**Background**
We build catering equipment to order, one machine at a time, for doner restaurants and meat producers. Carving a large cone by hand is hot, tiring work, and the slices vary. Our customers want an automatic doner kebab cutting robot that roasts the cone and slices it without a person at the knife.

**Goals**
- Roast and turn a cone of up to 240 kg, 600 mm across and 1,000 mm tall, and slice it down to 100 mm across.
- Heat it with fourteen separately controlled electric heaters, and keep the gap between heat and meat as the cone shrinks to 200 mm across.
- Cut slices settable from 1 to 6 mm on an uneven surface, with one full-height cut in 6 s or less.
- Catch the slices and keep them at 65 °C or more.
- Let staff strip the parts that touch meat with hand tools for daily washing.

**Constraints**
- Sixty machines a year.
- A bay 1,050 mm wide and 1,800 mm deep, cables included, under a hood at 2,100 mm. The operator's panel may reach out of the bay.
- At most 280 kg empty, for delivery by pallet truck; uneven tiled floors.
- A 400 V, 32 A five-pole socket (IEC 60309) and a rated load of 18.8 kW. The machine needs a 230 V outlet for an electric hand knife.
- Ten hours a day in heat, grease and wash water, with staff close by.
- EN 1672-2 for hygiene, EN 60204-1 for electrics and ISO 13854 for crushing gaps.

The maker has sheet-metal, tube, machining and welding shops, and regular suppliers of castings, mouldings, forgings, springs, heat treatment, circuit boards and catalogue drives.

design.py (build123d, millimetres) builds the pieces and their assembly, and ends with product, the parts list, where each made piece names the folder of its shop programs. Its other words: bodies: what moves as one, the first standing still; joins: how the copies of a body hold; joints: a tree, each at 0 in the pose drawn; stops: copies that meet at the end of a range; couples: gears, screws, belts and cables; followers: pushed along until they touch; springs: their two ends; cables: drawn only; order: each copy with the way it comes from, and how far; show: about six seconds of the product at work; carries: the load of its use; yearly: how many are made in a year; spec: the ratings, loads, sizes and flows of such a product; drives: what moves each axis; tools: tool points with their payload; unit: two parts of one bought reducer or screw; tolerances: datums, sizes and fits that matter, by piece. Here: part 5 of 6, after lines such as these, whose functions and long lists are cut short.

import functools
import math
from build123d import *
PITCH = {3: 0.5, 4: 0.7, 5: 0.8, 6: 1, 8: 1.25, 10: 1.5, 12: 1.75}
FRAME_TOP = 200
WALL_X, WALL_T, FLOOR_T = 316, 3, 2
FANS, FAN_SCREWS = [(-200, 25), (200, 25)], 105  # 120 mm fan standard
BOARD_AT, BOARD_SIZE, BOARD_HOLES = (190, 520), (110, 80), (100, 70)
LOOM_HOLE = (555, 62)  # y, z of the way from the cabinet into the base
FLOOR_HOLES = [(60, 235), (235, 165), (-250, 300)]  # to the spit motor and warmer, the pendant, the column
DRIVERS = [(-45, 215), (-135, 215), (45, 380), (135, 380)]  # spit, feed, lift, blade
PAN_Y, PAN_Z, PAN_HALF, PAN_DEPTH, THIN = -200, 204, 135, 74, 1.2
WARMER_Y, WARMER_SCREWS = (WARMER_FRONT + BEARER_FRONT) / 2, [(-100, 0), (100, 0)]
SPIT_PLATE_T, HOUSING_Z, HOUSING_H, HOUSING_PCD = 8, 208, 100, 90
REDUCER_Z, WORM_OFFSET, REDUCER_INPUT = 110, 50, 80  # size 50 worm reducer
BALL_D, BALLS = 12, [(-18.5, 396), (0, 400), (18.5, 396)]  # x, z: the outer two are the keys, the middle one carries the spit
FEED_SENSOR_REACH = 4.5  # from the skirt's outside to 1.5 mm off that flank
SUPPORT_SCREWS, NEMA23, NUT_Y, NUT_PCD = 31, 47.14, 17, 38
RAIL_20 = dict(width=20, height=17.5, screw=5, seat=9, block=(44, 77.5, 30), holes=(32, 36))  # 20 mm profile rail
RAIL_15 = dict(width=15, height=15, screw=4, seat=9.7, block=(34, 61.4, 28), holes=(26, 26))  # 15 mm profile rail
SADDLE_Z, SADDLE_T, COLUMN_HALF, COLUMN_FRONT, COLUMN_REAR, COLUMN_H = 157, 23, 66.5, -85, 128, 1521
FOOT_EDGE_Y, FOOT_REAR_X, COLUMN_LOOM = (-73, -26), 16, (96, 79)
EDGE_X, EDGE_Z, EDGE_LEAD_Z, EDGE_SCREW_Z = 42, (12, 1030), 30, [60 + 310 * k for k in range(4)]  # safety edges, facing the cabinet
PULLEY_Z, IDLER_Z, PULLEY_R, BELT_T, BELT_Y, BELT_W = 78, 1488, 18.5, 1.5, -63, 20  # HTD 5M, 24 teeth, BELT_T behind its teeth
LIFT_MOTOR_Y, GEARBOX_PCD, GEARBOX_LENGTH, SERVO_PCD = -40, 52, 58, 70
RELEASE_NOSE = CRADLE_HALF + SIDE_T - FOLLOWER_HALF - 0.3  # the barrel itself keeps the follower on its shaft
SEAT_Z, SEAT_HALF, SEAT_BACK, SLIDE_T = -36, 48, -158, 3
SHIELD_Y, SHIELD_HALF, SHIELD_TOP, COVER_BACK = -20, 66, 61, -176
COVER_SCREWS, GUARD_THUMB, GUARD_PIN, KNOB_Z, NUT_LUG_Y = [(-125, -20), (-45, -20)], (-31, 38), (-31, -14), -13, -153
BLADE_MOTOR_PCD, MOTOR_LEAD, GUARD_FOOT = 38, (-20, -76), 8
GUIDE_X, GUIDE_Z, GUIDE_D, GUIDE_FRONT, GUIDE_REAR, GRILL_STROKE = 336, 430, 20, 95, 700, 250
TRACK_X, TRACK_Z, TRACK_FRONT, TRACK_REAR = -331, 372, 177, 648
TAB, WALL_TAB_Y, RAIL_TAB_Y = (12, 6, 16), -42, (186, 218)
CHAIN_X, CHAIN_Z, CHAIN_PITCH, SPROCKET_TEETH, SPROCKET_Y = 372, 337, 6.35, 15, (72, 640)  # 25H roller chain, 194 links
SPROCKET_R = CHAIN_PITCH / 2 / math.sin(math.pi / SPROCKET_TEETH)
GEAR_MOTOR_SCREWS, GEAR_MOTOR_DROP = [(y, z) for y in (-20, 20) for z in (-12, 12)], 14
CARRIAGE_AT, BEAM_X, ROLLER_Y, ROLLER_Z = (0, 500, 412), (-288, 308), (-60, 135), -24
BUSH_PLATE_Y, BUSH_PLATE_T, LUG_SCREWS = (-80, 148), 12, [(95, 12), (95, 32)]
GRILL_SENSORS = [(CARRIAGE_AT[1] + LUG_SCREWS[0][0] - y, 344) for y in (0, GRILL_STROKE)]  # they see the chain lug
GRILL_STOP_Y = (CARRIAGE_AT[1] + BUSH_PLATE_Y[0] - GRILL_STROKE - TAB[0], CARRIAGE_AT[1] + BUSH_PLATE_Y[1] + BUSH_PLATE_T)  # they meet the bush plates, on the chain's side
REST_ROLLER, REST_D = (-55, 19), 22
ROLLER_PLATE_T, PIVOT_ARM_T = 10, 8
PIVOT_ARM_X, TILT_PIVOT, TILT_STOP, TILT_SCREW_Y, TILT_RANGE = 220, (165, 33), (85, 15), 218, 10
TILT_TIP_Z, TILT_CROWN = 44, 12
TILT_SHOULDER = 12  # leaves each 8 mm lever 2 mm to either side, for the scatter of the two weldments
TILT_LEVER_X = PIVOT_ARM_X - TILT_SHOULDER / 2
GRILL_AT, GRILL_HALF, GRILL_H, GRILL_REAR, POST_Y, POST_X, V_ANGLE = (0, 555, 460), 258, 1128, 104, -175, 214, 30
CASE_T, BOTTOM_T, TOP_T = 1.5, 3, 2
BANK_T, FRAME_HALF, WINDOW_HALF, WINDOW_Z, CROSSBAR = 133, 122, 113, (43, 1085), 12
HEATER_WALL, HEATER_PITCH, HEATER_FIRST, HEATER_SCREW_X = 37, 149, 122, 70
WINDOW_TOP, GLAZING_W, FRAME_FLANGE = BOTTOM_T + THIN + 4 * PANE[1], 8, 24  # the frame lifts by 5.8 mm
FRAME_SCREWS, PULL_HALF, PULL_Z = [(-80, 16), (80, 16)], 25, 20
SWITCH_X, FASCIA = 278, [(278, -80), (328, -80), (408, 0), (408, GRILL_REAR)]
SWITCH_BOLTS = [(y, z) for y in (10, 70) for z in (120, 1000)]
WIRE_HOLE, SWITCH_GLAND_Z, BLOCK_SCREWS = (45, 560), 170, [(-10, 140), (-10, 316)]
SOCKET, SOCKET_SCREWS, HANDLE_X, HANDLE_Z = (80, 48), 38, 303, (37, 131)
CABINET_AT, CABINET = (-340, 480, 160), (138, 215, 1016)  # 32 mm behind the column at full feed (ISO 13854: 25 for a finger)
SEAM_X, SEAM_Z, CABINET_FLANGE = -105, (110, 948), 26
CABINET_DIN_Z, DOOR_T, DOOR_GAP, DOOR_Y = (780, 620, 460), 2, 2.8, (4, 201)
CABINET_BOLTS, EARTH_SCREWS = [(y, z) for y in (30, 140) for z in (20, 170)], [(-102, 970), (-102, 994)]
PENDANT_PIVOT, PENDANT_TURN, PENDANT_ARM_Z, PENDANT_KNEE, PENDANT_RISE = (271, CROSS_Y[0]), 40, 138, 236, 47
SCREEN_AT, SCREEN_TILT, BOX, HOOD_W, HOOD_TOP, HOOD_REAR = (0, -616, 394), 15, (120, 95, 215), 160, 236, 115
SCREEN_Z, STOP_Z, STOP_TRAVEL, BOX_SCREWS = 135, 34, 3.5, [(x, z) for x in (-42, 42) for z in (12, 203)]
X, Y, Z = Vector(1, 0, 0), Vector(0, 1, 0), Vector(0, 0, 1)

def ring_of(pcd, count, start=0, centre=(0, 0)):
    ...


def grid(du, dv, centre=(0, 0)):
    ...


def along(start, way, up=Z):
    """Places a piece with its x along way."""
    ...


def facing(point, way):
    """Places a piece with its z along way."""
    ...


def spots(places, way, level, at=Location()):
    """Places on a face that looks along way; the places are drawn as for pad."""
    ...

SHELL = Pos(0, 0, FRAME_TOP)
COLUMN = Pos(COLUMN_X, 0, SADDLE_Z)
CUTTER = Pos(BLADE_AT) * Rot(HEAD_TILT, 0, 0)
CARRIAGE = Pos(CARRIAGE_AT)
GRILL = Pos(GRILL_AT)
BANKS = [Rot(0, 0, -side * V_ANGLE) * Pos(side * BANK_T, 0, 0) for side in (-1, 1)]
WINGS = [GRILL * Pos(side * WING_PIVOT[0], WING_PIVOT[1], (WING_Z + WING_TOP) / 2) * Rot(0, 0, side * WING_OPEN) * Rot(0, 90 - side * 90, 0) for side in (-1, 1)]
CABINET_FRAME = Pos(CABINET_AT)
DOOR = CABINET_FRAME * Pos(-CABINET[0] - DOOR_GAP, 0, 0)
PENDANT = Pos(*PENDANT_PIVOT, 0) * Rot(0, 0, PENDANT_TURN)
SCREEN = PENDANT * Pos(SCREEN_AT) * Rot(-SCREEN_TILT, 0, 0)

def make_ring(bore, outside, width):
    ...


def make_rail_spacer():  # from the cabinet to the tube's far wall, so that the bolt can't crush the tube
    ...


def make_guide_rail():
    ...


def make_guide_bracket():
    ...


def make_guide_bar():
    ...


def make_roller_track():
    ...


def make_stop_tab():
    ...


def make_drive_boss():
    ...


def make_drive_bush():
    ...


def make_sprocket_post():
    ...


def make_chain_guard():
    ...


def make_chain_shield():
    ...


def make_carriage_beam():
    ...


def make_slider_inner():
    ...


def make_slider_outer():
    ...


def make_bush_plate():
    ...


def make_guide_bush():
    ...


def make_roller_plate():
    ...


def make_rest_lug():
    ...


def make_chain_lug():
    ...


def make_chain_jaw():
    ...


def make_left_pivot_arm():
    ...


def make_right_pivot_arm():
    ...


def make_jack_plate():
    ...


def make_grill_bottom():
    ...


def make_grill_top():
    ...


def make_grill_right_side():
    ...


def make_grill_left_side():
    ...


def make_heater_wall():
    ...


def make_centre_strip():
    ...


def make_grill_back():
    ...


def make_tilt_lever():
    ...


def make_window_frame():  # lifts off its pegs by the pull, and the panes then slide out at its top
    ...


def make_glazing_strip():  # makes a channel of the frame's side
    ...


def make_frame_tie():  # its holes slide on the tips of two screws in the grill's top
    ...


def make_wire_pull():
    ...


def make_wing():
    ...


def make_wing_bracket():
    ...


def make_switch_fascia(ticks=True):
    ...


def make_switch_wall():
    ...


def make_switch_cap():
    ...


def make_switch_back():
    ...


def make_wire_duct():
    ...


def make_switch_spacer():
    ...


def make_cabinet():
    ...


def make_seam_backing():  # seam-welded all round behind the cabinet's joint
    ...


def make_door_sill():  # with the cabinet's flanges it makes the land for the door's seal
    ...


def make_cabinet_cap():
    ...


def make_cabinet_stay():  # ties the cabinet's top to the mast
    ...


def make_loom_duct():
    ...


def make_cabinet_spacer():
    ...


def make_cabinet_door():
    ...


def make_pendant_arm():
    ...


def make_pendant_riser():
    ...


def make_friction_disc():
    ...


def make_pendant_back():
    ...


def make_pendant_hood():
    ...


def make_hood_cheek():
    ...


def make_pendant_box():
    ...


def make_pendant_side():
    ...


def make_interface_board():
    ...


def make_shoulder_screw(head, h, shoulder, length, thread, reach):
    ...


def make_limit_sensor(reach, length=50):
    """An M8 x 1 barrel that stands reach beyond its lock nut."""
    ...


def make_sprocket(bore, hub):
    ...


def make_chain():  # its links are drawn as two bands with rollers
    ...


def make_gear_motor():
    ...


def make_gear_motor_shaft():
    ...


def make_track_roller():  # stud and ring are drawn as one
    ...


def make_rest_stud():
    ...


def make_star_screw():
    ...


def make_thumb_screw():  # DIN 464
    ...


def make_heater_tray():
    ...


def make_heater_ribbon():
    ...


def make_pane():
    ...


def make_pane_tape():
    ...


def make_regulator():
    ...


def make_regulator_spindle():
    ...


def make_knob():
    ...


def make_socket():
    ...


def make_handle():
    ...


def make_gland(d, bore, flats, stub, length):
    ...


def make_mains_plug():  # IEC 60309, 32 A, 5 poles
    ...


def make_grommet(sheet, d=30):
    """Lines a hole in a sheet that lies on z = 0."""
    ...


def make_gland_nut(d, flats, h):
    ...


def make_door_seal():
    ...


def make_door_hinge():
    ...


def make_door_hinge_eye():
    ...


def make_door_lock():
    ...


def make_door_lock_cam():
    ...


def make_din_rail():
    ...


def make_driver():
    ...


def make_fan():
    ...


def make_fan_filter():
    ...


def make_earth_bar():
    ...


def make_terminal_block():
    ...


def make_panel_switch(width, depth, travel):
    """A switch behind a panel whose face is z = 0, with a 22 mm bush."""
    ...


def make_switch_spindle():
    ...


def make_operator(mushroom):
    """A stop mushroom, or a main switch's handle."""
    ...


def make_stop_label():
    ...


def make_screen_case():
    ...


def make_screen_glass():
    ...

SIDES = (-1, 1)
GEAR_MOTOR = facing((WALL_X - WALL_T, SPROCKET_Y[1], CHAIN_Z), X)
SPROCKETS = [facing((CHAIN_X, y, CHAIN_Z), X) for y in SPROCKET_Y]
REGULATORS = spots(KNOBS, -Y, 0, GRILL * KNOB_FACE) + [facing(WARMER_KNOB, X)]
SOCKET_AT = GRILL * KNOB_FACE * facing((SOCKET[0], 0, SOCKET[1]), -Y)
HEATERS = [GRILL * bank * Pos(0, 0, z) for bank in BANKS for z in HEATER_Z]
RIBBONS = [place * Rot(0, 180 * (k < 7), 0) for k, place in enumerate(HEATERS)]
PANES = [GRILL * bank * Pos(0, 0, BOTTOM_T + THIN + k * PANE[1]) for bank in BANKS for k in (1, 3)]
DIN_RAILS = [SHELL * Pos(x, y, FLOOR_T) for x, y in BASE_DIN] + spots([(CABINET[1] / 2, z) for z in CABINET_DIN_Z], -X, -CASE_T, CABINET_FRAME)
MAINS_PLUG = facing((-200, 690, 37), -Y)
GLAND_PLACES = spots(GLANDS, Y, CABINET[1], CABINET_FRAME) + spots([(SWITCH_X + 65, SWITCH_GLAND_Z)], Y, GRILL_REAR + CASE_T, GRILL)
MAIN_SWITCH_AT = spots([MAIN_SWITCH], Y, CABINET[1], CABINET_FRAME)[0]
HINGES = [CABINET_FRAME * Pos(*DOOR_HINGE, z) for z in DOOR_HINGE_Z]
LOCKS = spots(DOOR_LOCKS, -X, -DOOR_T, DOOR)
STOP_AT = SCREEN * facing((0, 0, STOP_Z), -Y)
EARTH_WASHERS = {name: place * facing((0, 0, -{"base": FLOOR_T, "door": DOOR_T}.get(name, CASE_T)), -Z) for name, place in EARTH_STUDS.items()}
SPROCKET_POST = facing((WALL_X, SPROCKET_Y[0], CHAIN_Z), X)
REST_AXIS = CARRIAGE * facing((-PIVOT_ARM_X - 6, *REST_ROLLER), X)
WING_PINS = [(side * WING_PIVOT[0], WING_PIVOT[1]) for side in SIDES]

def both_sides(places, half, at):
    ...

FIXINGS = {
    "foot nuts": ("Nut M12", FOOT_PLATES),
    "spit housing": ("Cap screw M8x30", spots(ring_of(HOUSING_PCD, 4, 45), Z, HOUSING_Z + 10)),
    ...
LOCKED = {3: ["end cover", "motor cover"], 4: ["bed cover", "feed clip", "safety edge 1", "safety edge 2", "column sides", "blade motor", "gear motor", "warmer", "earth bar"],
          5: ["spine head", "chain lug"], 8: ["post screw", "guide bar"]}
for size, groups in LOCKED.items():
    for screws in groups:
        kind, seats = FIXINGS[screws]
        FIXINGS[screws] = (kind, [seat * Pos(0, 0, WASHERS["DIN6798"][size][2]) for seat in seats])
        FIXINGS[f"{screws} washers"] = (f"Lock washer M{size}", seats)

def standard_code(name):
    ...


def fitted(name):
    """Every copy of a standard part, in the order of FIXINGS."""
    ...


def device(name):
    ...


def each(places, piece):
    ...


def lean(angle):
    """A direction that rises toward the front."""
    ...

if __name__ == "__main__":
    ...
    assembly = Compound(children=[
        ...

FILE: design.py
        *each(both_sides([GUARD_THUMB], SHIELD_HALF + THIN, CUTTER), make_thumb_screw()),  # Guard thumb screw
        # grill guide, chain drive and carriage
        along((GUIDE_X, GUIDE_FRONT, GUIDE_Z - 43), Y) * make_guide_rail(),  # Guide rail-1
        *each([Pos(GUIDE_X, y, GUIDE_Z) for y in (GUIDE_FRONT - 6, GUIDE_REAR)], make_guide_bracket()),  # Guide bracket
        facing((GUIDE_X, GUIDE_FRONT, GUIDE_Z), Y) * make_guide_bar(),  # Guide bar-1
        Pos(TRACK_X, TRACK_FRONT, TRACK_Z) * make_roller_track(),  # Roller track-1
        *each([Pos(WALL_X - WALL_T + TAB[1], y, GUIDE_Z - 23) * Rot(0, 0, 90) for y in GRILL_STOP_Y] + [Pos(TRACK_X, WALL_TAB_Y, TRACK_Z)]
              + [Pos(GUIDE_X + 20, y, TRACK_Z) for y in RAIL_TAB_Y], make_stop_tab()),  # Stop tab
        *each(spots(GRILL_SENSORS, -X, WALL_X - WALL_T), make_limit_sensor(50, 70)),  # Grill limit sensor
        GEAR_MOTOR * Pos(0, 0, WALL_T) * make_drive_boss(),  # Drive boss-1
        GEAR_MOTOR * Pos(0, 0, WALL_T + 24) * make_drive_bush(),  # Drive bush-1
        GEAR_MOTOR * make_gear_motor(),  # Grill motor-1
        GEAR_MOTOR * make_gear_motor_shaft(),  # Grill motor shaft-1
        SPROCKETS[1] * make_sprocket(10, 11),  # Drive sprocket-1
        SPROCKET_POST * make_sprocket_post(),  # Sprocket post-1
        SPROCKETS[0] * make_sprocket(8.06, 7.9),  # Idler sprocket-1
        SPROCKETS[0] * Pos(0, 0, 4.1) * make_shoulder_screw(13, 3, 8, 12.1, 6, 11),  # Sprocket screw-1
        Pos(CHAIN_X, SPROCKET_Y[0], CHAIN_Z) * make_chain(),  # Chain-1
        Pos(GUIDE_X + 20, SPROCKET_Y[1], CHAIN_Z) * make_chain_guard(),  # Chain guard-1
        Pos(WALL_X + 46, SPROCKET_Y[0], CHAIN_Z) * make_chain_shield(),  # Chain shield-1
        CARRIAGE * Pos(0, 0, 15) * make_carriage_beam(),  # Carriage beam-1
        CARRIAGE * Pos(GUIDE_X - 28, 0, 0) * make_slider_inner(),  # Slider inner-1
        CARRIAGE * Pos(GUIDE_X + 22, 0, 0) * make_slider_outer(),  # Slider outer-1
        *each([Pos(GUIDE_X, CARRIAGE_AT[1] + y, GUIDE_Z) for y in BUSH_PLATE_Y], make_bush_plate()),  # Bush plate
        *each([facing((GUIDE_X, CARRIAGE_AT[1] + BUSH_PLATE_Y[0] + 16, GUIDE_Z), -Y), facing((GUIDE_X, CARRIAGE_AT[1] + BUSH_PLATE_Y[1] + BUSH_PLATE_T - 16, GUIDE_Z), Y)], make_guide_bush()),  # Guide bush
        CARRIAGE * Pos(BEAM_X[0], 0, 0) * make_roller_plate(),  # Roller plate-1
        *each(spots([(y, ROLLER_Z) for y in ROLLER_Y], -X, BEAM_X[0] - ROLLER_PLATE_T, CARRIAGE), make_track_roller()),  # Track roller
        CARRIAGE * Pos(-PIVOT_ARM_X - 6, 0, 0) * make_rest_lug(),  # Rest lug-1
        REST_AXIS * make_rest_stud(),  # Rest stud-1
        REST_AXIS * Pos(0, 0, 1) * make_ring(10.06, REST_D, 14),  # Rest roller-1
        CARRIAGE * Pos(GUIDE_X + 28, 0, 0) * make_chain_lug(),  # Chain lug-1
        CARRIAGE * Pos(CHAIN_X + 4, 0, 0) * make_chain_jaw(),  # Chain jaw-1
        CARRIAGE * Pos(-PIVOT_ARM_X - PIVOT_ARM_T, 0, 0) * make_left_pivot_arm(),  # Left pivot arm-1
        CARRIAGE * Pos(PIVOT_ARM_X, 0, 0) * make_right_pivot_arm(),  # Right pivot arm-1
        CARRIAGE * Pos(TILT_LEVER_X, TILT_SCREW_Y, 60) * make_jack_plate(),  # Jack plate-1
        CARRIAGE * Pos(TILT_LEVER_X, TILT_SCREW_Y, TILT_TIP_Z) * make_star_screw(),  # Tilt screw-1
        *each([CARRIAGE * facing((side * (PIVOT_ARM_X - TILT_SHOULDER), *place), -side * X) for place in (TILT_PIVOT, TILT_STOP) for side in SIDES], make_shoulder_screw(16, 3.8, 10, TILT_SHOULDER, 8, 11)),  # Tilt pin
        # grill
        GRILL * make_grill_bottom(),  # Grill bottom-1
        GRILL * Pos(0, 0, GRILL_H) * make_grill_top(),  # Grill top-1
        GRILL * make_grill_right_side(),  # Grill right side-1
        GRILL * make_grill_left_side(),  # Grill left side-1
        GRILL * make_heater_wall(),  # Heater wall-1
        GRILL * Pos(0, -6, BOTTOM_T) * make_centre_strip(),  # Centre strip-1
        GRILL * Pos(0, GRILL_REAR, 0) * make_grill_back(),  # Grill back-1
        *each([GRILL * Pos(side * TILT_LEVER_X, 0, 0) for side in SIDES], make_tilt_lever()),  # Tilt lever
        *each(HEATERS, make_heater_tray()),  # Heater
        *each(RIBBONS, make_heater_ribbon()),  # Heater ribbon
        *each(PANES, make_pane()),  # Pane
        *each(PANES, make_pane_tape()),  # Pane tape
        *each([GRILL * bank for bank in BANKS], make_window_frame()),  # Window frame
        *each([GRILL * bank * Pos(side * (FRAME_HALF - THIN - GLAZING_W / 2), 0, 0) for bank in BANKS for side in SIDES], make_glazing_strip()),  # Glazing strip
        *each([GRILL * bank * Pos(0, 0, WINDOW_TOP) for bank in BANKS], make_frame_tie()),  # Frame tie
        *each([GRILL * bank * Pos(0, 0, PULL_Z) for bank in BANKS], make_wire_pull()),  # Wire pull
        *each(WINGS, make_wing()),  # Wing
        *each([GRILL * Pos(x, POST_Y, 0) for x, y in WING_PINS], make_wing_bracket()),  # Wing bracket
        GRILL * make_switch_fascia(),  # Switch fascia-1
        GRILL * Pos(SWITCH_X, 0, 0) * make_switch_wall(),  # Switch wall-1
        *each([GRILL * Pos(SWITCH_X, 0, z) for z in (0, GRILL_H - 2)], make_switch_cap()),  # Switch cap
        GRILL * Pos(SWITCH_X, GRILL_REAR, 0) * make_switch_back(),  # Switch back-1
        *each(spots(SWITCH_BOLTS, X, GRILL_HALF, GRILL), make_switch_spacer()),  # Switch spacer
        spots([WIRE_HOLE], X, GRILL_HALF, GRILL)[0] * make_wire_duct(),  # Wire duct-1
        *each(REGULATORS, make_regulator()),  # Regulator
        *each(REGULATORS, make_regulator_spindle()),  # Regulator spindle
        *each(REGULATORS, make_knob()),  # Knob
        GRILL * Pos(SWITCH_X + CASE_T, 0, 0) * make_terminal_block(),  # Terminal block-1
        SOCKET_AT * make_socket(),  # Knife socket-1
        GRILL * Pos(HANDLE_X, FASCIA[0][1], HANDLE_Z[0]) * make_handle(),  # Grill handle-1
        # cabinet and electrics
        CABINET_FRAME * make_cabinet(),  # Cabinet-1
        CABINET_FRAME * Pos(0, CASE_T, 0) * make_seam_backing(),  # Seam backing-1
        *each([CABINET_FRAME * Pos(-CABINET[0], 0, z) for z in (2, CABINET[2] - CABINET_FLANGE)], make_door_sill()),  # Door sill
        *each([CABINET_FRAME * Pos(0, 0, z) for z in (0, CABINET[2] - 2)], make_cabinet_cap()),  # Cabinet cap
        CABINET_FRAME * Pos(0, 0, CABINET[2]) * make_cabinet_stay(),  # Cabinet stay-1
        *each(EARTH_WASHERS.values(), make_ring(5.3, 10, 0.6)),  # Earth washer
        DOOR * make_cabinet_door(),  # Cabinet door-1
        DOOR * make_door_seal(),  # Door seal-1
        *each(HINGES, make_door_hinge()),  # Door hinge
        *each(HINGES, make_door_hinge_eye()),  # Door hinge eye
        *each(LOCKS, make_door_lock()),  # Door lock
        *each(LOCKS, make_door_lock_cam()),  # Door lock cam
        *each(LOCKS, make_ring(22, 28, 6)),  # Door lock nut
        *each(spots([p for p in CABINET_BOLTS if p[1] > 40], X, 0, CABINET_FRAME), make_cabinet_spacer()),  # Cabinet spacer
        *each(spots([p for p in CABINET_BOLTS if p[1] < 40], X, 0, CABINET_FRAME), make_rail_spacer()),  # Rail spacer
        spots([LOOM_HOLE], X, CABINET_AT[0], SHELL)[0] * make_loom_duct(),  # Loom duct-1
        *each(spots(FLOOR_HOLES, Z, 0, SHELL), make_grommet(FLOOR_T)),  # Floor grommet
        spots([COLUMN_LOOM], -X, -COLUMN_HALF, COLUMN)[0] * make_grommet(THIN),  # Column grommet-1
        MAINS_PLUG * make_mains_plug(),  # Mains plug-1
        *each(GLAND_PLACES, make_gland(32, 21, 36, 10, 32)),  # Gland
        *each([place * facing((0, 0, -CASE_T), -Z) for place in GLAND_PLACES], make_gland_nut(32, 39, 6)),  # Gland nut
        CABINET_FRAME * Pos(EARTH_SCREWS[0][0], CASE_T, EARTH_SCREWS[0][1]) * make_earth_bar(),  # Earth bar-1
        MAIN_SWITCH_AT * make_operator(False),  # Main switch handle-1
        MAIN_SWITCH_AT * make_panel_switch(60, 55, 0.1),  # Main switch-1
        MAIN_SWITCH_AT * make_switch_spindle(),  # Main switch spindle-1
        *each([MAIN_SWITCH_AT, STOP_AT * Pos(0, 0, 2)], make_ring(22, 29, 10)),  # Switch bezel
        *each(DIN_RAILS, make_din_rail()),  # DIN rail
        device("PLC"),  # PLC-1
        device("Motor supply"),  # Motor supply-1
        device("Control supply"),  # Control supply-1
        device("Safety relay"),  # Safety relay-1
        device("Heater breaker"),  # Heater breaker-1
        *[device(f"Control breaker-{k}") for k in (1, 2)],  # Control breaker
        device("Socket breaker"),  # Socket breaker-1
        *[device(f"Contactor-{k}") for k in (1, 2)],  # Contactor
        device("Terminal strip"),  # Terminal strip-1
        SHELL * Pos(*DRIVERS[0], FLOOR_T) * make_driver(),  # Spit driver-1
        SHELL * Pos(*DRIVERS[1], FLOOR_T) * make_driver(),  # Feed driver-1
        SHELL * Pos(*DRIVERS[2], FLOOR_T) * make_driver(),  # Lift driver-1
        SHELL * Pos(*DRIVERS[3], FLOOR_T) * make_driver(),  # Blade driver-1
        SHELL * Pos(*BOARD_AT, 8) * make_interface_board(),  # Interface board-1
        *each([SHELL * Pos(*fan, FLOOR_T) for fan in FANS], make_fan()),  # Fan
        *each([SHELL * Pos(*fan, 0) for fan in FANS], make_fan_filter()),  # Fan filter
        # pendant
        PENDANT * along((0, 0, PENDANT_ARM_Z), -Y) * make_pendant_arm(),  # Pendant arm-1
        PENDANT * along((0, -PENDANT_KNEE, PENDANT_ARM_Z), lean(PENDANT_RISE), lean(PENDANT_RISE + 90)) * make_pendant_riser(),  # Pendant riser-1
        PENDANT * Pos(0, 0, PENDANT_ARM_Z + 20) * make_friction_disc(),  # Friction disc-1
        SCREEN * Pos(0, BOX[1], 0) * make_pendant_back(),  # Pendant back-1
        spots([(0, 61)], Y, BOX[1], SCREEN)[0] * make_grommet(3, 26),  # Pendant grommet-1
        SCREEN * make_pendant_hood(),  # Pendant hood-1
        *each([SCREEN * Pos(x, 0, 0) for x in (-HOOD_W / 2, HOOD_W / 2 - CASE_T)], make_hood_cheek()),  # Hood cheek
        SCREEN * make_pendant_box(),  # Pendant box-1
        *each([SCREEN * Pos(x, 0, 0) for x in (-BOX[0] / 2, BOX[0] / 2 - CASE_T)], make_pendant_side()),  # Pendant side
        SCREEN * Pos(0, 0, SCREEN_Z) * make_screen_case(),  # Touch screen-1
        SCREEN * Pos(0, 0, SCREEN_Z) * make_screen_glass(),  # Touch screen glass-1
        STOP_AT * make_stop_label(),  # Stop collar-1
        STOP_AT * make_operator(True),  # Stop button-1
        STOP_AT * make_panel_switch(30, 45, STOP_TRAVEL),  # Stop switch-1
        STOP_AT * make_switch_spindle(),  # Stop plunger-1
        # fixings
        *fitted("Bush nut M10x0.75"),  # Bush nut M10x0.75
        *fitted("Button screw M3x5"),  # Button screw M3x5
        *fitted("Button screw M3x6"),  # Button screw M3x6
        *fitted("Button screw M4x6"),  # Button screw M4x6
        *fitted("Button screw M4x8"),  # Button screw M4x8
        *fitted("Button screw M4x16"),  # Button screw M4x16
        *fitted("Button screw M4x20"),  # Button screw M4x20
        *fitted("Button screw M5x12"),  # Button screw M5x12
        *fitted("Button screw M6x12"),  # Button screw M6x12
        *fitted("Button screw M8x20"),  # Button screw M8x20
        *fitted("Cap screw M3x6"),  # Cap screw M3x6
        *fitted("Cap screw M3x35"),  # Cap screw M3x35
        *fitted("Cap screw M4x12"),  # Cap screw M4x12
        *fitted("Cap screw M4x14"),  # Cap screw M4x14
        *fitted("Cap screw M4x16"),  # Cap screw M4x16
        *fitted("Cap screw M4x20"),  # Cap screw M4x20
        *fitted("Cap screw M5x10"),  # Cap screw M5x10
        *fitted("Cap screw M5x12"),  # Cap screw M5x12
        *fitted("Cap screw M5x14"),  # Cap screw M5x14
        *fitted("Cap screw M5x20"),  # Cap screw M5x20
        *fitted("Cap screw M5x25"),  # Cap screw M5x25
        *fitted("Cap screw M5x35"),  # Cap screw M5x35
        *fitted("Cap screw M5x40"),  # Cap screw M5x40
        *fitted("Cap screw M5x60"),  # Cap screw M5x60
        *fitted("Cap screw M6x10"),  # Cap screw M6x10
        *fitted("Cap screw M6x12"),  # Cap screw M6x12
        *fitted("Cap screw M6x14"),  # Cap screw M6x14
        *fitted("Cap screw M6x16"),  # Cap screw M6x16
        *fitted("Cap screw M6x20"),  # Cap screw M6x20
        *fitted("Cap screw M8x20"),  # Cap screw M8x20
        *fitted("Cap screw M8x30"),  # Cap screw M8x30
        *fitted("Cap screw M8x35"),  # Cap screw M8x35
        *fitted("Cap screw M8x40"),  # Cap screw M8x40
        *fitted("Cap screw M10x100"),  # Cap screw M10x100
        *fitted("Clip 6"),  # Clip 6
        *fitted("Dome nut M6"),  # Dome nut M6
        *fitted("Lock nut M6"),  # Lock nut M6
        *fitted("Lock nut M10"),  # Lock nut M10
        *fitted("Lock washer M3"),  # Lock washer M3
        *fitted("Lock washer M4"),  # Lock washer M4
        *fitted("Lock washer M5"),  # Lock washer M5
        *fitted("Lock washer M8"),  # Lock washer M8
        *fitted("Nut M5"),  # Nut M5
        *fitted("Nut M6"),  # Nut M6
        *fitted("Nut M8"),  # Nut M8
        *fitted("Nut M12"),  # Nut M12
        *fitted("Pin 4x10"),  # Pin 4x10
        *fitted("Pin 5x8"),  # Pin 5x8
        *fitted("Pin 5x10"),  # Pin 5x10
        *fitted("Set screw M3x6"),  # Set screw M3x6
        *fitted("Set screw M4x5"),  # Set screw M4x5
        *fitted("Set screw M4x6"),  # Set screw M4x6
        *fitted("Sheet screw 4.2x9.5"),  # Sheet screw 4.2x9.5
        *fitted("Sheet screw 4.2x13"),  # Sheet screw 4.2x13
        *fitted("Standoff M3x8"),  # Standoff M3x8
        *fitted("Stud M6x20"),  # Stud M6x20
        *fitted("Thin nut M5"),  # Thin nut M5
        *fitted("Washer M8"),  # Washer M8
        *fitted("Washer M10"),  # Washer M10
        *fitted("Wave washer M6"),  # Wave washer M6
        *fitted("Wave washer M8"),  # Wave washer M8
        *fitted("Wave washer M10"),  # Wave washer M10
    ])


# ---------------------------------------------------------------- the product
STEEL = "stainless steel 304"
MADE = {
    STEEL: """Right rail, Left rail, Cross member, Pivot spacer, Bearer, Front tie, Leg, Side leg, Mast leg, Hanger, Outrigger, Tube cap, Foot plate, Mast foot plate, Bed tube, Bed front plate,
        Bed rear plate, Spit plate, Base floor, Right wall, Left wall, Front wall, Rear wall, Deck, Deck collar, Deck rib, Deck cross rib, Rib cap, Pan, Pan end, Strainer, Left lid,
        Right lid, Lid beam, Lid runner, Middle runner, Runner seat, Pan shelf, Pan rail, Warmer box, Warmer switch box, Spit shaft, Drive head, Drive cap, Spit hub, Spit bar, Spit tip, Large meat plate, Middle meat plate,
        Small meat plate, Mast flange, Mast post, Mast slope, Mast nose, Mast cap, Mast pad, Top bar, Holder sleeve, Holder plunger, Spine foot, Spine, Spine back, Spine head, Lift motor bracket,
        Tensioner plate, Idler post, Right column side, Left column side, Column cap, Column hood, Slot strip, Strip spacer, Carriage plate, Cheek, Shoe front, Shoe top, Strut, Cross arm,
        Arm stub, Stub cap, Arm end plate, Arm end cover, Belt pad, Cradle, Cradle left plate, Cradle right plate, Follower, Follower shaft, Sensor housing, Sensor cap,
        Cutter seat, Nut lug, Motor slide, Blade hub, Motor cover, Cover back, Thickness knob, Blade guard, Guide rail, Guide bracket, Guide bar, Roller track, Stop tab, Drive boss,
        Sprocket post, Chain guard, Chain shield, Carriage beam, Slider inner, Slider outer, Bush plate, Roller plate, Rest lug, Chain lug, Chain jaw, Left pivot arm, Right pivot arm, Jack plate, Grill bottom,
        Grill top, Grill right side, Grill left side, Heater wall, Centre strip, Grill back, Tilt lever, Window frame, Wire pull, Wing, Wing bracket, Switch fascia, Switch wall, Switch cap,
        Switch back, Switch spacer, Wire duct, Loom duct, Cabinet, Cabinet cap, Cabinet stay, Cabinet door, Cabinet spacer, Rail spacer, Pendant arm, Pendant riser, Pendant back, Pendant hood, Hood cheek, Pendant box, Pendant side,
        Feed rail seat, Right bed skirt, Left bed skirt, Bed tray, Bed cover, Deck sill, Runner tie, Lid cleat, Warmer switch end, Warmer switch lid, Hub flange, Lift rail seat, Buffer post, Lift dog, Cable cheek,
        Cable sleeve, Cheek lug, Follower lever, Sensor ring, Glazing strip, Frame tie, Seam backing, Door sill, Pendant stop""",
    "aluminium 6061-T6": "Spit housing, Saddle, Nut bracket, Belt jaw",
    "phosphor bronze": "Guide bush, Drive bush",
    "acetal (POM)": "Friction disc",
    "stainless steel 420": "Blade",
    "stainless spring steel 301": "Follower spring",
    "FR4": "Sensor board, Interface board",
}
FINISH = {"aluminium 6061-T6": "aluminium", "phosphor bronze": "bronze", "acetal (POM)": "white plastic", "FR4": "green plastic"}


def thread(d, places, axis, start, end, pitch=None, male=False):
    """Threads along an axis, at places drawn as for pad."""
    point = lambda u, v, w: {"x": [w, u, v], "y": [u, w, v], "z": [u, v, w]}[axis]
    return [{"male": male, "d": d, "pitch": pitch or PITCH[d], "from": point(*p, start), "to": point(*p, end)} for p in places]


def stem(d, start, end, pitch=None):
    return thread(d, [(0, 0)], "z", start, end, pitch, True)


def unit(name, material, finish, **parts):
    """A bought unit; each part has its grams, or its grams and threads."""
    pieces = {}
    for part, data in parts.items():
        grams, threads = data if isinstance(data, tuple) else (data, None)
        pieces[part.replace("_", " ")] = {"bought": name, "material": material, "finish": finish, "grams": grams, **({"threads": threads} if threads else {})}
    return pieces


WORM_TOP = FRAME_TOP - REDUCER_Z
SUPPORT_THREADS = thread(4, grid(SUPPORT_SCREWS, SUPPORT_SCREWS), "z", 0, 12)
WORM_REDUCER, PLANETARY, HEATER = "worm reducer size 50, 40:1, hollow shaft 25", "planetary reducer 60 mm, 10:1", "radiant ribbon heater 230 V 1250 W with thermal cut-out"

SAFETY_EDGE, DOOR_LOCK = "safety edge 25 x 20, 24 V, two break contacts, on its mounting rail", "quarter-turn cam lock 22 mm for a square key, sealed, with detent"
BOUGHT = {
    **unit("levelling foot M12 x 40, pad 42", "rubber", "black rubber", Foot_pad=25),
    **unit("levelling foot M12 x 40, pad 42", STEEL, "stainless steel", Foot_stem=(42, stem(12, 22, 62))),
    **unit("heating plate 230 V 400 W with thermostat and thermal fuse", "aluminium", "aluminium", Warmer_heater=(480, thread(4, WARMER_SCREWS, "z", 0, 12))),
    **unit("ball bearing 6006-2RS, 30 x 55 x 13", "bearing steel", "steel", Spit_bearing_outer=72, Spit_bearing_inner=44),
    **unit("tapered roller bearing 30206, 30 x 62 x 17.25", "bearing steel", "steel", Spit_bearing_cup=85, Spit_bearing_cone=145),
    **unit("lip seal FKM 38 x 62 x 7", "rubber FKM", "black rubber", Spit_seal=20),
    **unit("lip seal FKM 38 x 62 x 7 with dust lip", "rubber FKM", "black rubber", Deck_seal=20),
    **unit("self-adhesive silicone sealing strip 14 x 2.5", "silicone rubber", "black rubber", Deck_gasket=105),
    **unit("thrust washer 24 x 42 x 1.5, bronze with PTFE face", "bronze", "bronze", Thrust_washer=11),
    **unit("dog point set screw ISO 4028 M8 x 14", STEEL, "stainless steel", Dog_screw=(4, stem(8, 0, -8.5))),
    **unit("parallel key DIN 6885 A 8 x 7 x 50", "steel", "steel", Spit_key=21),
    **unit(WORM_REDUCER, "aluminium", "aluminium", Spit_reducer=(2200, thread(8, ring_of(HOUSING_PCD, 4, 45), "z", WORM_TOP, WORM_TOP - 12)
           + thread(6, grid(69.6, 69.6, (WORM_OFFSET, 0)), "y", REDUCER_INPUT, REDUCER_INPUT - 10))),
    **unit(WORM_REDUCER, "steel", "steel", Spit_worm_wheel=900, Spit_worm=400),
    **unit("stepper motor NEMA 34, 48 V 4 A, 4.5 Nm", "steel", "black paint", Spit_motor=2200, Spit_rotor=700),
    "Drive ball": {"bought": f"BALL {BALL_D}"},
    **unit("sintered bronze bush 12 x 14 x 15", "bronze", "bronze", Holder_bush=5),
    **unit("wing screw M5 x 12", STEEL, "stainless steel", Holder_screw=(28, stem(5, 0, 12))),
    **unit("profile rail guide 20 mm with two blocks", "bearing steel", "steel", Feed_rail=1120, Feed_block=(300, thread(5, grid(*RAIL_20["holes"][::-1]), "z", 30, 24))),
    **unit("profile rail guide 15 mm with two blocks", "bearing steel", "steel", Lift_rail=1960, Lift_block=(180, thread(4, grid(*RAIL_15["holes"][::-1]), "z", 28, 22))),
    **unit("ball screw 16 x 5 with flanged nut", "bearing steel", "steel", Ball_screw=780, Ball_nut=190),
    **unit("flanged bearing unit, floating end, bore 10", "steel", "blackened steel", Floating_support=(130, SUPPORT_THREADS), Floating_race=20),
    **unit("flanged bearing unit, fixed end, bore 12", "steel", "blackened steel", Fixed_support=(210, SUPPORT_THREADS), Fixed_race=45),
    **unit("beam coupling 8 / 10", "aluminium", "aluminium", Feed_coupling=(32, thread(4, [(0, 5)], "y", 12.5, 5) + thread(4, [(0, 25)], "y", 12.5, 4))),
    **unit("hexagon standoff M5 x 45, male and female", "steel", "zinc steel", Motor_standoff=(19, stem(5, 0, -8) + thread(5, [(0, 0)], "z", 45, 33))),
    **unit("stepper motor NEMA 23 with encoder, 48 V 4 A, 2 Nm", "steel", "black paint", Feed_motor=950, Feed_rotor=300),
    **unit("rubber buffer 16 x 16 with M5 stud", "rubber", "black rubber", Buffer=(7, stem(5, 0, -6))),
    **unit("inductive sensor M8 x 30, 24 V, with lock nut", STEEL, "stainless steel", Feed_limit_sensor=(14, stem(8, -FEED_SENSOR_REACH, 0, 1))),
    **unit("inductive sensor M8 x 70, 24 V, with lock nut", STEEL, "stainless steel", Grill_limit_sensor=(26, stem(8, -50, 0, 1))),
    **unit("inductive sensor M8, 24 V, long barrel, with lock nut", STEEL, "stainless steel", Lift_limit_sensor=(20, stem(8, -39, 0, 1))),
    **unit(PLANETARY, "steel", "aluminium", Lift_reducer=(650, thread(5, ring_of(GEARBOX_PCD, 4, 45), "z", 0, -9) + thread(4, ring_of(SERVO_PCD, 4, 45), "z", -GEARBOX_LENGTH, 10 - GEARBOX_LENGTH)),
           Lift_reducer_output=200, Lift_reducer_input=(80, thread(4, [(0, 7 - GEARBOX_LENGTH)], "x", 11, 5.5))),
    **unit("servo motor 60 mm, 48 V 200 W, with encoder and 24 V brake", "steel", "black paint", Lift_servo=1100, Lift_rotor=300),
    **unit("timing pulley HTD 5M, 24 teeth, bore 14 with keyway", "aluminium", "aluminium", Lift_pulley=(75, thread(4, [(0, 0)], "x", PULLEY_R, 7))),
    **unit("idler pulley HTD 5M, 24 teeth, with ball bearings", "aluminium", "aluminium", Lift_idler=50, Idler_sleeve=45),
    **unit("timing belt HTD 5M, 20 wide, joined endless to 2940", "rubber", "black rubber", Lift_belt=230),
    **{name: {"bought": "BEARING 688"} for name in ("Follower bearing outer", "Follower bearing inner")},
    **unit("diametrically magnetised disc magnet 6 x 3, NdFeB N35H", "neodymium", "steel", Sensor_magnet=0.64),
    **unit("shoulder screw 4 x 12, M3", STEEL, "stainless steel", Spring_anchor=(2, stem(3, -12, -16))),
    **unit("indexing plunger M12 x 1, pin 6, with ball knob and spring", STEEL, "stainless steel", Release_barrel=(50, stem(12, 0, -RELEASE_NOSE, 1))),
    **unit("indexing plunger M12 x 1, pin 6, with ball knob and spring", "bakelite", "black plastic", Release_pin=20),
    **unit("shoulder screw DIN 923 M5 x 3", STEEL, "stainless steel", Guide_screw=(4, stem(5, -SLIDE_T - 0.1, -SLIDE_T - 7.1))),
    **unit("brushless motor 57 mm, 48 V 150 W, 3000 rpm, sealed, with Hall sensors", "steel", "black paint", Blade_motor=(900, thread(4, ring_of(BLADE_MOTOR_PCD, 4, 45), "z", 0, -8)), Blade_rotor=350),
    **unit("flat-head blade screw M6 x 7", STEEL, "stainless steel", Blade_screw=(10, stem(6, -0.1, -7))),
    **unit("knurled thumb screw DIN 464 M5 x 10", STEEL, "stainless steel", Guard_thumb_screw=(16, stem(5, 0, -10))),
    **unit("shoulder screw DIN 923 M3 x 1.5", STEEL, "stainless steel", Guard_pin=(1, stem(3, -1.5, -4.5))),
    **unit("worm gear motor 24 V 30 W, 25 rpm, 3 Nm", "steel", "zinc steel", Grill_motor=(620, thread(4, GEAR_MOTOR_SCREWS, "z", 0, -8)), Grill_motor_shaft=100),
    **unit("sprocket 25H, 15 teeth, bore 10", "steel", "steel", Drive_sprocket=(45, thread(4, [(0, -7.5)], "x", SPROCKET_R - 3, 5))),
    **unit("idler sprocket 25H, 15 teeth, bushed, bore 8", "steel", "steel", Idler_sprocket=42),
    **unit("shoulder screw ISO 7379 8 x 12, M6", STEEL, "stainless steel", Sprocket_screw=(11, stem(6, -12.1, -23.1))),
    **unit("roller chain 25H, 194 links", "steel", "blackened steel", Chain=190),
    **unit("stud track roller 26, M10", "bearing steel", "steel", Track_roller=(60, stem(10, 0, -ROLLER_PLATE_T))),
    **unit("stud roller 22, M8", "brass", "brass", Rest_stud=(25, stem(8, 0, -9))),
    **unit("stud roller 22, M8", "PEEK", "black plastic", Rest_roller=6),
    **unit("star knob screw 63, M10 x 50 with a hardened flat point", "steel", "black plastic", Tilt_screw=(95, stem(10, 4.5, 50))),
    **unit("shoulder screw DIN 923 M8 x 12", STEEL, "stainless steel", Tilt_pin=(17, stem(8, -TILT_SHOULDER, -TILT_SHOULDER - 11))),
    **unit(HEATER, "ceramic", "#16100f paint", Heater=(520, thread(4, [(-HEATER_SCREW_X, 0), (HEATER_SCREW_X, 0)], "y", HEATER_WALL, HEATER_WALL - 10))),
    **unit(HEATER, "nickel-chromium steel", "#d8161c paint", Heater_ribbon=40),
    **unit("glass-ceramic pane 4 mm with silica edge tape for 1000 C", "glass", "clear", Pane=1320),
    **unit("glass-ceramic pane 4 mm with silica edge tape for 1000 C", "silica fabric", "black fabric", Pane_tape=30),
    **unit("energy regulator 230 V 13 A with off position and detent", "PBT-GF30", "black plastic", Regulator=(60, stem(10, -CASE_T, 6, 0.75)), Regulator_spindle=10),
    **unit("cooker knob 55 for a 6 mm D shaft", "PA6", "black plastic", Knob=28),
    **unit("panel socket 230 V 16 A with lid, IP54", "PA6", "black plastic", Knife_socket=55),
    **unit("bow handle 94, M6", "bakelite", "black plastic", Grill_handle=(45, thread(6, [(0, 0), (0, HANDLE_Z[1] - HANDLE_Z[0])], "y", 0, -12))),
    **unit("cable gland M32 x 1.5", "brass", "chrome", Gland=(70, stem(32, 0, -10, 1.5))),
    **unit("cable gland M12 x 1.5", "brass", "chrome", Warmer_gland=(12, stem(12, 0, -7, 1.5))),
    **unit("lock nut M12 x 1.5", "brass", "chrome", Warmer_gland_nut=(3, thread(12, [(0, 0)], "z", 0, 3.5, 1.5))),
    **unit("end bracket of a closed drag chain 20, bend radius 75", "PA6", "black plastic", Feed_drag_chain_end=5),
    **unit("end bracket of a closed drag chain 14, bend radius 38", "PA6", "black plastic", Lift_drag_chain_end=3),
    **unit(SAFETY_EDGE, "aluminium", "aluminium", Safety_edge_rail=(230, thread(4, [(0, z) for z in EDGE_SCREW_Z], "y", 0, 7))),
    **unit(SAFETY_EDGE, "rubber NBR", "black rubber", Safety_edge=200),
    **unit("self-adhesive foam door seal 10 x 4", "EPDM foam", "black rubber", Door_seal=15),
    **unit("weld-on lift-off hinge 12 x 60", STEEL, "stainless steel", Door_hinge=36, Door_hinge_eye=34),
    **unit(DOOR_LOCK, "zinc", "chrome", Door_lock=(32, stem(22, -DOOR_T, 6, 1.5)), Door_lock_cam=22),
    **unit("ring nut M22 x 1.5", "brass", "chrome", Door_lock_nut=(11, thread(22, [(0, 0)], "z", 0, 6, 1.5))),
    **unit("three-phase mains plug IEC 60309, 400 V 32 A, 3 P + N + earth", "PA6", "red plastic", Mains_plug=280),
    **unit("cable grommet 30 for 2 mm sheet", "rubber EPDM", "black rubber", Floor_grommet=3),
    **unit("cable grommet 30 for 1.2 mm sheet", "rubber EPDM", "black rubber", Column_grommet=3),
    **unit("cable grommet 12 for 1.5 mm sheet", "silicone rubber", "black rubber", Warmer_grommet=1),
    **unit("cable grommet 10 for 2 mm sheet", "rubber EPDM", "black rubber", Arm_grommet=1),
    **unit("cable grommet 14 for 2 mm sheet", "rubber EPDM", "black rubber", Bed_grommet=1),
    **unit("cable grommet 16 for 3 mm sheet", "rubber EPDM", "black rubber", Cradle_grommet=1),
    **unit("cable grommet 26 for 3 mm sheet", "rubber EPDM", "black rubber", Pendant_grommet=3),
    **unit("P-clip 12", STEEL, "stainless steel", Cable_clip=5),
    **unit("P-clip 26", STEEL, "stainless steel", Feed_clip=9),
    **unit("serrated lock washer DIN 6798 M5", STEEL, "stainless steel", Earth_washer=0.3),
    **unit("lock nut M32 x 1.5", "brass", "chrome", Gland_nut=(18, thread(32, [(0, 0)], "z", 0, 6, 1.5))),
    **unit("ceramic terminal block 400 V 32 A, 14 ways with 10 A fuses, earth way bonded to its foot", "ceramic", "white plastic", Terminal_block=320),
    **unit("earth bar, 4 ways", "brass", "brass", Earth_bar=(32, thread(4, [(0, 0), (0, EARTH_SCREWS[1][1] - EARTH_SCREWS[0][1])], "y", 0, 9))),
    **unit("rotary handle 48 for a 10 mm D shaft", "PA6", "red plastic", Main_switch_handle=35),
    **unit("main switch 400 V 40 A, 4 poles, with detent", "PA6", "grey plastic", Main_switch=(210, stem(22, -CASE_T, 12, 1.5)), Main_switch_spindle=12),
    **unit("bezel nut M22 x 1.5", "PA6", "black plastic", Switch_bezel=(4, thread(22, [(0, 0)], "z", 0, 10, 1.5))),
    **unit("top-hat rail 35 x 7.5, EN 60715", "steel", "zinc steel", DIN_rail=60),
    **unit("PLC 24 V, 4 pulse axes, 2 analogue inputs, clips on the rail", "PC", "grey plastic", PLC=480),
    **unit("power supply 230 V to 48 V 20 A, 30 A peak for 4 s, clips on the rail", "aluminium", "aluminium", Motor_supply=1900),
    **unit("power supply 230 V to 24 V 5 A, clips on the rail", "aluminium", "aluminium", Control_supply=600),
    **unit("two-channel safety relay 24 V with monitored reset and signal contact, clips on the rail", "PC", "yellow plastic", Safety_relay=200),
    **unit("circuit breaker (fuse) 400 V 32 A, 4 poles, clips on the rail", "PA6", "white plastic", Heater_breaker=480),
    **unit("residual-current circuit breaker (fuse) 230 V 10 A, 30 mA, 2 poles, clips on the rail", "PA6", "white plastic", Control_breaker=240),
    **unit("residual-current circuit breaker (fuse) 230 V 16 A, 30 mA, 2 poles, clips on the rail", "PA6", "white plastic", Socket_breaker=240),
    **unit("contactor 400 V 40 A, coil 24 V, clips on the rail", "PA6", "grey plastic", Contactor=450),
    **unit("terminal strip 6 mm2, 14 ways, clips on the rail", "PA6", "grey plastic", Terminal_strip=220),
    **unit("stepper driver 48 V 6 A", "aluminium", "black paint", Spit_driver=280),
    **unit("closed-loop stepper driver 48 V 6 A", "aluminium", "black paint", Feed_driver=280),
    **unit("servo driver 48 V 10 A, 30 A peak, with brake output", "aluminium", "black paint", Lift_driver=300),
    **unit("brushless driver 48 V 8 A, 15 A peak", "aluminium", "black paint", Blade_driver=280),
    **unit("fan 120 mm, 24 V 3 W", "PBT", "black plastic", Fan=(160, thread(4, grid(FAN_SCREWS, FAN_SCREWS), "z", 0, 25))),
    **unit("fan filter with finger guard, 120 mm", "ABS", "black plastic", Fan_filter=45),
    **unit("touch screen 3.5 inch, 24 V 5 W, with panel clips", "ABS", "#4a4a4c plastic", Touch_screen=280),
    **unit("touch screen 3.5 inch, 24 V 5 W, with panel clips", "glass", "#9a9c9e plastic", Touch_screen_glass=12),
    **unit("emergency stop backing plate 22 mm", "ABS", "yellow plastic", Stop_collar=4),
    **unit("mushroom cap 40", "PA6", "red plastic", Stop_button=16),
    **unit("emergency stop switch 22 mm, 24 V, latching, two break contacts", "PA6", "black plastic", Stop_switch=(45, stem(22, -CASE_T, 12, 1.5)), Stop_plunger=6),
    **{piece: {"bought": standard_code(piece), "finish": "stainless steel"} for piece, places in FIXINGS.values()},
    **{f"Lock washer M{size}": {"bought": f"serrated lock washer DIN 6798 M{size}", "material": STEEL, "finish": "stainless steel", "grams": grams} for size, grams in zip(LOCKED, (0.06, 0.14, 0.27, 0.75))},
    **unit("all-metal prevailing-torque lock nut DIN 980 V M6", STEEL, "stainless steel", Lock_nut_M6=(2.4, thread(6, [(0, 0)], "z", 0, 6))),  # the wings run too hot for a nylon insert
}
PIECES = {name: {"folder": name.lower().replace(" ", "_"), "material": material, "finish": FINISH.get(material, "stainless steel")}
          for material, names in MADE.items() for name in map(str.strip, names.split(","))} | BOUGHT
PIECES["Thickness knob"]["threads"] = stem(6, 10, 42)
PIECES["Nut lug"]["threads"] = thread(6, [(0, KNOB_Z - SEAT_Z)], "y", 0, 8)

COUNTS = {name: count for count, names in {
    2: """Cross member, Pivot spacer, Bearer, Leg, Hanger, Outrigger, Tube cap, Bed tube, Deck rib, Rib cap, Pan end, Pan rail, Mast flange, Feed rail, Feed limit sensor, Lift rail, Lift limit sensor,
        Follower bearing outer, Follower bearing inner, Guard thumb screw, Guide bracket, Grill limit sensor, Switch bezel, Bush plate, Guide bush, Track roller, Tilt lever, Window frame, Wire pull,
        Wing, Wing bracket, Switch cap, Cabinet cap, Cabinet spacer, Rail spacer, Control breaker, Contactor, Fan, Fan filter, Hood cheek, Pendant side, Cable clip, Feed rail seat, Lift rail seat, Buffer post,
        Feed drag chain end, Lift drag chain end, Safety edge rail, Safety edge, Warmer gland, Warmer gland nut, Dog screw, Spring anchor, Guard pin, Frame tie, Door sill, Door hinge, Door hinge eye,
        Door lock, Door lock cam, Door lock nut, Pendant stop, Lid runner, Runner seat""",
    3: "Drive ball, Gland, Gland nut, Floor grommet", 4: "Foot plate, Tilt pin, Earth washer, Feed block, Motor standoff, Lift block, Guide screw, Pane, Pane tape, Switch spacer, Lid cleat, Cheek lug, Glazing strip",
    5: "Foot pad, Foot stem, DIN rail, Stop tab", 6: "Buffer", 14: "Heater, Heater ribbon", 15: "Regulator, Regulator spindle, Knob"}.items() for name in map(str.strip, names.split(","))}


def named(names):
    """The copies in a list: a piece stands for all its copies, a name in lower case for a group of FIXINGS."""
    found = []
    for name in map(str.strip, names.split(",")):
        if name in FIXINGS:
            piece, places = FIXINGS[name]
            before = sum(len(FIXINGS[group][1]) for group in list(FIXINGS)[:list(FIXINGS).index(name)] if FIXINGS[group][0] == piece)
            found += [f"{piece}-{before + k + 1}" for k in range(len(places))]
        else:
            found += [f"{name}-{k + 1}" for k in range(COUNTS.get(name, 1))] if name in PIECES else [name]
    return found


def joined(how, pairs):
    return [[a, b, how] for first, others in pairs.items() for a in named(first) for b in named(others)]


def paired(how, first, second):
    return [[a, b, how] for a, b in zip(named(first), named(second))]


def xyz(point):
    return [round(c, 4) + 0 for c in point]


def way(place, direction=Z):
    """A direction of a datum, in the product's frame."""
    return (place * Pos(direction)).position - place.position


def put(names, source=Z, travel=200):
    return {"put": named(names), "from": xyz(source), "travel": travel}


def thread_in(names, *moves):
    return {"put": named(names), "path": [xyz(move) for move in moves]}


def screw(groups, travel=45):
    """Puts groups of FIXINGS in along their axes, each after its lock washers."""
    steps = []
    for group in map(str.strip, groups.split(",")):
        if f"{group} washers" in FIXINGS:
            steps += screw(f"{group} washers", travel)
        sides = {}
        for name, place in zip(named(group), FIXINGS[group][1]):
            sides.setdefault(tuple(xyz(way(place))), []).append(name)
        steps += [{"put": names, "from": list(side), "travel": travel} for side, names in sides.items()]
    return steps


def group(name, *steps):
    return {"group": name, "steps": list(steps)}


def joint(name, kind, on, place, axis=Z, **more):
    """A joint that moves the body of the same name; axis is a direction of the place."""
    return {"name": name, "type": kind, "on": on, "moves": more.pop("moves", name), "at": xyz(place.position), "axis": xyz(way(place, axis)), **more}


WING_FIXINGS = named("wing pins, wing nuts")
BODIES = {
    "frame": named("Cross member"),
    "spit": named("""Spit shaft, Spit key, Spit bearing inner, Spit bearing cone, Spit worm wheel, Thrust washer, Drive head, Dog screw, Drive cap, Drive ball, Spit hub, Hub flange, Spit bar, Spit tip,
        Large meat plate, Middle meat plate, Small meat plate"""),
    "spit rotor": named("Spit worm, Spit rotor"),
    "plunger": named("Holder plunger, Holder bush"),
    "holder screw": named("Holder screw"),
    "feed screw": named("Ball screw, Floating race, Fixed race, Feed coupling, Feed rotor, coupling"),
    "column": named("""Feed block, Ball nut, Nut bracket, Saddle, Spine foot, Spine, Spine back, Cable clip, Spine head, Lift motor bracket, Lift rail, Lift limit sensor, Lift reducer, Lift servo, Idler sleeve,
        Lift belt, Tensioner plate, Idler post, Right column side, Left column side, Column cap, Column hood, Slot strip, Strip spacer, Column grommet, Buffer-5, Buffer-6, ball nut, saddle, nut bracket,
        spine, lift rails, lift reducer, servo, tensioner, tensioner nuts, belt jacks, spine clips, idler, column sides, column cap, spine head, slot strip, Lift rail seat, Buffer post, Safety edge rail, Safety edge,
        safety edge 1, safety edge 2, Feed drag chain end-2, column drag end, Lift drag chain end-1, spine drag end, safety edge 1 washers, safety edge 2 washers, column sides washers, spine head washers"""),
    "lift pulley": named("Lift pulley, Lift reducer output, lift pulley"),
    "lift rotor": named("Lift reducer input, Lift rotor, servo hub"),
    "lift idler": named("Lift idler"),
    "arm": named("""Lift block, Carriage plate, Lift dog, Cheek, Cable cheek, Cable sleeve, Cheek lug, Shoe front, Shoe top, Strut, Cross arm, Arm stub, Stub cap, Arm end plate, Arm end cover, Belt pad, Belt jaw, Cradle, Cradle left plate,
        Cradle right plate, Follower bearing outer, Sensor housing, Sensor ring, Sensor board, Sensor cap, Follower spring, Spring anchor-1, Release barrel, Cutter seat, Nut lug, Guide screw, carriage plate,
        Lift drag chain end-2, arm drag end, Arm grommet, Cradle grommet, cheek lugs, guide nuts, belt clamp, end cover, end cover washers, follower stop, sensor"""),
    "follower": named("Follower shaft, Follower lever, Follower, Follower bearing inner, Sensor magnet, Spring anchor-2, follower clip, follower peg, follower lever"),
    "release pin": named("Release pin"),
    "cutter": named("Motor slide, Blade motor, Motor cover, Cover back, Blade guard, Guard thumb screw, Guard pin, blade motor, blade motor washers, motor cover, motor cover washers, guard nuts"),
    "thickness knob": named("Thickness knob, knob clip, knob washer"),
    "blade": named("Blade rotor, Blade hub, Blade, Blade screw, blade hub"),
    "drive sprocket": named("Grill motor shaft, Drive sprocket, sprocket"),
    "idler sprocket": named("Idler sprocket"),
    "carriage": named("""Carriage beam, Slider inner, Slider outer, Bush plate, Guide bush, Roller plate, Track roller, Chain lug, Left pivot arm, Right pivot arm, Jack plate, Tilt pin,
        Chain jaw, Rest lug, Rest stud, Rest roller, chain lug, chain lug washers, chain jaw"""),
    "tilt screw": named("Tilt screw"),
    "grill": named("""Grill bottom, Grill top, Grill right side, Grill left side, Heater wall, Centre strip, Grill back, Tilt lever, Heater, Heater ribbon, Pane, Pane tape, Window frame, Glazing strip, Frame tie, window pegs,
        Wire pull, Wing bracket, Switch fascia, Switch wall, Switch cap, Switch back, Switch spacer, Wire duct, Terminal block, terminal block, Knife socket, Grill handle, Gland-3, Gland nut-3, heaters 1, heaters 2, window frames,
        switch housing, switch housing nuts, regulators, socket, handle, grill back, switch back, switch top, Earth washer-2, Earth washer-3, switch earth, switch earth nut, grill earth, grill earth nut, wing washers""") + WING_FIXINGS + named("Regulator")[:-1],
    "left wing": ["Wing-1"],
    "right wing": ["Wing-2"],
    **{f"knob {k}": [f"Knob-{k}", f"Regulator spindle-{k}"] for k in range(1, 16)},
    "pendant": named("Pendant arm, Pivot spacer-2, Pendant riser, Pendant back, Pendant grommet, Pendant hood, Hood cheek, Pendant box, Pendant side, Touch screen, Touch screen glass, Stop collar, Stop switch, Switch bezel-2, pendant box"),
    "stop button": named("Stop plunger, Stop button"),
    "main switch": named("Main switch spindle, Main switch handle"),
    "door": named("Cabinet door, Door seal, Door hinge eye, Door lock, Door lock nut, Earth washer-4, door earth, door earth nut"),
    **{f"door lock {k}": [f"Door lock cam-{k}"] for k in (1, 2)},
    "pan": named("Pan, Pan end, Pan rail, Strainer"),
}

JOINS = joined("weld", {
    "Cross member": "Right rail, Left rail", "Bearer": "Cross member-1, Front tie, Spit plate, Pan shelf, Warmer box", "Leg-1": "Front tie, Foot plate-1", "Leg-2": "Right rail, Foot plate-3",
    "Side leg": "Right rail, Foot plate-2, Tube cap-1", "Cross member-1": "Pivot spacer-1", "Pendant arm": "Pivot spacer-2", "Mast leg": "Cross member-2, Rear wall, Mast foot plate, Mast flange-1", "Hanger": "Left rail", "Outrigger-1": "Hanger-1, Foot plate-4",
    "Outrigger-2": "Hanger-2", "Tube cap-2": "Right rail", "Bed tube": "Outrigger, Bed front plate, Bed rear plate", "Right bed skirt, Left bed skirt": "Outrigger, Bed front plate, Bed rear plate, Bed tray",
    "Right rail": "Pendant stop", "Deck sill": "Right wall, Left wall, Front wall, Rear wall", "Base floor": "Cross member, Right wall, Left wall, Front wall, Rear wall",
    "Right wall": "Right rail, Front wall, Rear wall, Guide rail, Drive boss, Stop tab-1, Stop tab-2", "Left wall": "Left rail, Front wall, Rear wall, Roller track, Stop tab-3", "Front wall": "Lid beam, Pan shelf", "Lid beam, Runner tie": "Lid runner", "Lid beam": "Runner seat-1", "Runner tie": "Runner seat-2",
    "Left lid": "Lid cleat-1, Lid cleat-2", "Right lid": "Lid cleat-3, Lid cleat-4", "Warmer switch box": "Warmer switch end", "Spit hub": "Hub flange",
    "Pan shelf": "Warmer box, Warmer switch box, Warmer switch end", "Guide rail": "Guide bracket, Stop tab-4, Stop tab-5", "Sprocket post": "Chain shield",
    "Deck": "Deck collar, Deck rib, Deck cross rib", "Rib cap-1": "Deck rib-1", "Rib cap-2": "Deck rib-2", "Pan": "Pan end, Pan rail", "Spit bar": "Spit hub, Spit tip",
    "Drive head": "Drive cap", "Mast post": "Mast flange-2, Mast slope, Cabinet stay", "Mast nose": "Mast slope, Mast cap, Mast pad", "Mast pad": "top studs", "Mast flange-1": "mast nuts", "Top bar": "Holder sleeve",
    "Spine": "Spine foot, Spine back, Spine head, Lift motor bracket, Lift rail seat, Buffer post", "Carriage plate": "Lift dog", "Tensioner plate": "Idler post", "Column hood": "Column cap, Slot strip",
    "Cheek, Cable cheek": "Shoe front, Shoe top, Strut", "Cable cheek": "Cable sleeve, Cheek lug-1, Cheek lug-2", "Cheek": "Cheek lug-3, Cheek lug-4",
    "Cross arm": "Strut, Arm stub, Arm end plate, Cradle left plate", "Arm stub": "Stub cap",
    "Cradle": "Cradle left plate, Cradle right plate, Cutter seat, Cross arm", "Cradle left plate": "follower stop", "Cutter seat": "Nut lug", "Motor slide": "guard nuts", "Motor cover": "Cover back",
    "Carriage beam": "Slider inner, Roller plate, Rest lug, Left pivot arm, Right pivot arm", "Bush plate": "Slider inner, Slider outer", "Right pivot arm": "Jack plate",
    "Grill bottom, Grill top": "Grill right side, Grill left side, Heater wall, Centre strip", "Heater wall": "Grill right side, Grill left side", "Grill bottom": "Tilt lever, window pegs",
    "Wing bracket-1": "Grill left side", "Wing bracket-2": "Grill right side",
    "Window frame-1": "Wire pull-1, Frame tie-1, Glazing strip-1, Glazing strip-2", "Window frame-2": "Wire pull-2, Frame tie-2, Glazing strip-3, Glazing strip-4",
    "Switch fascia": "Switch wall, Switch cap", "Switch wall": "Switch cap, Wire duct", "Cabinet": "Cabinet cap, Loom duct, Seam backing, Door sill, Door hinge", "Cabinet door": "Door hinge eye",
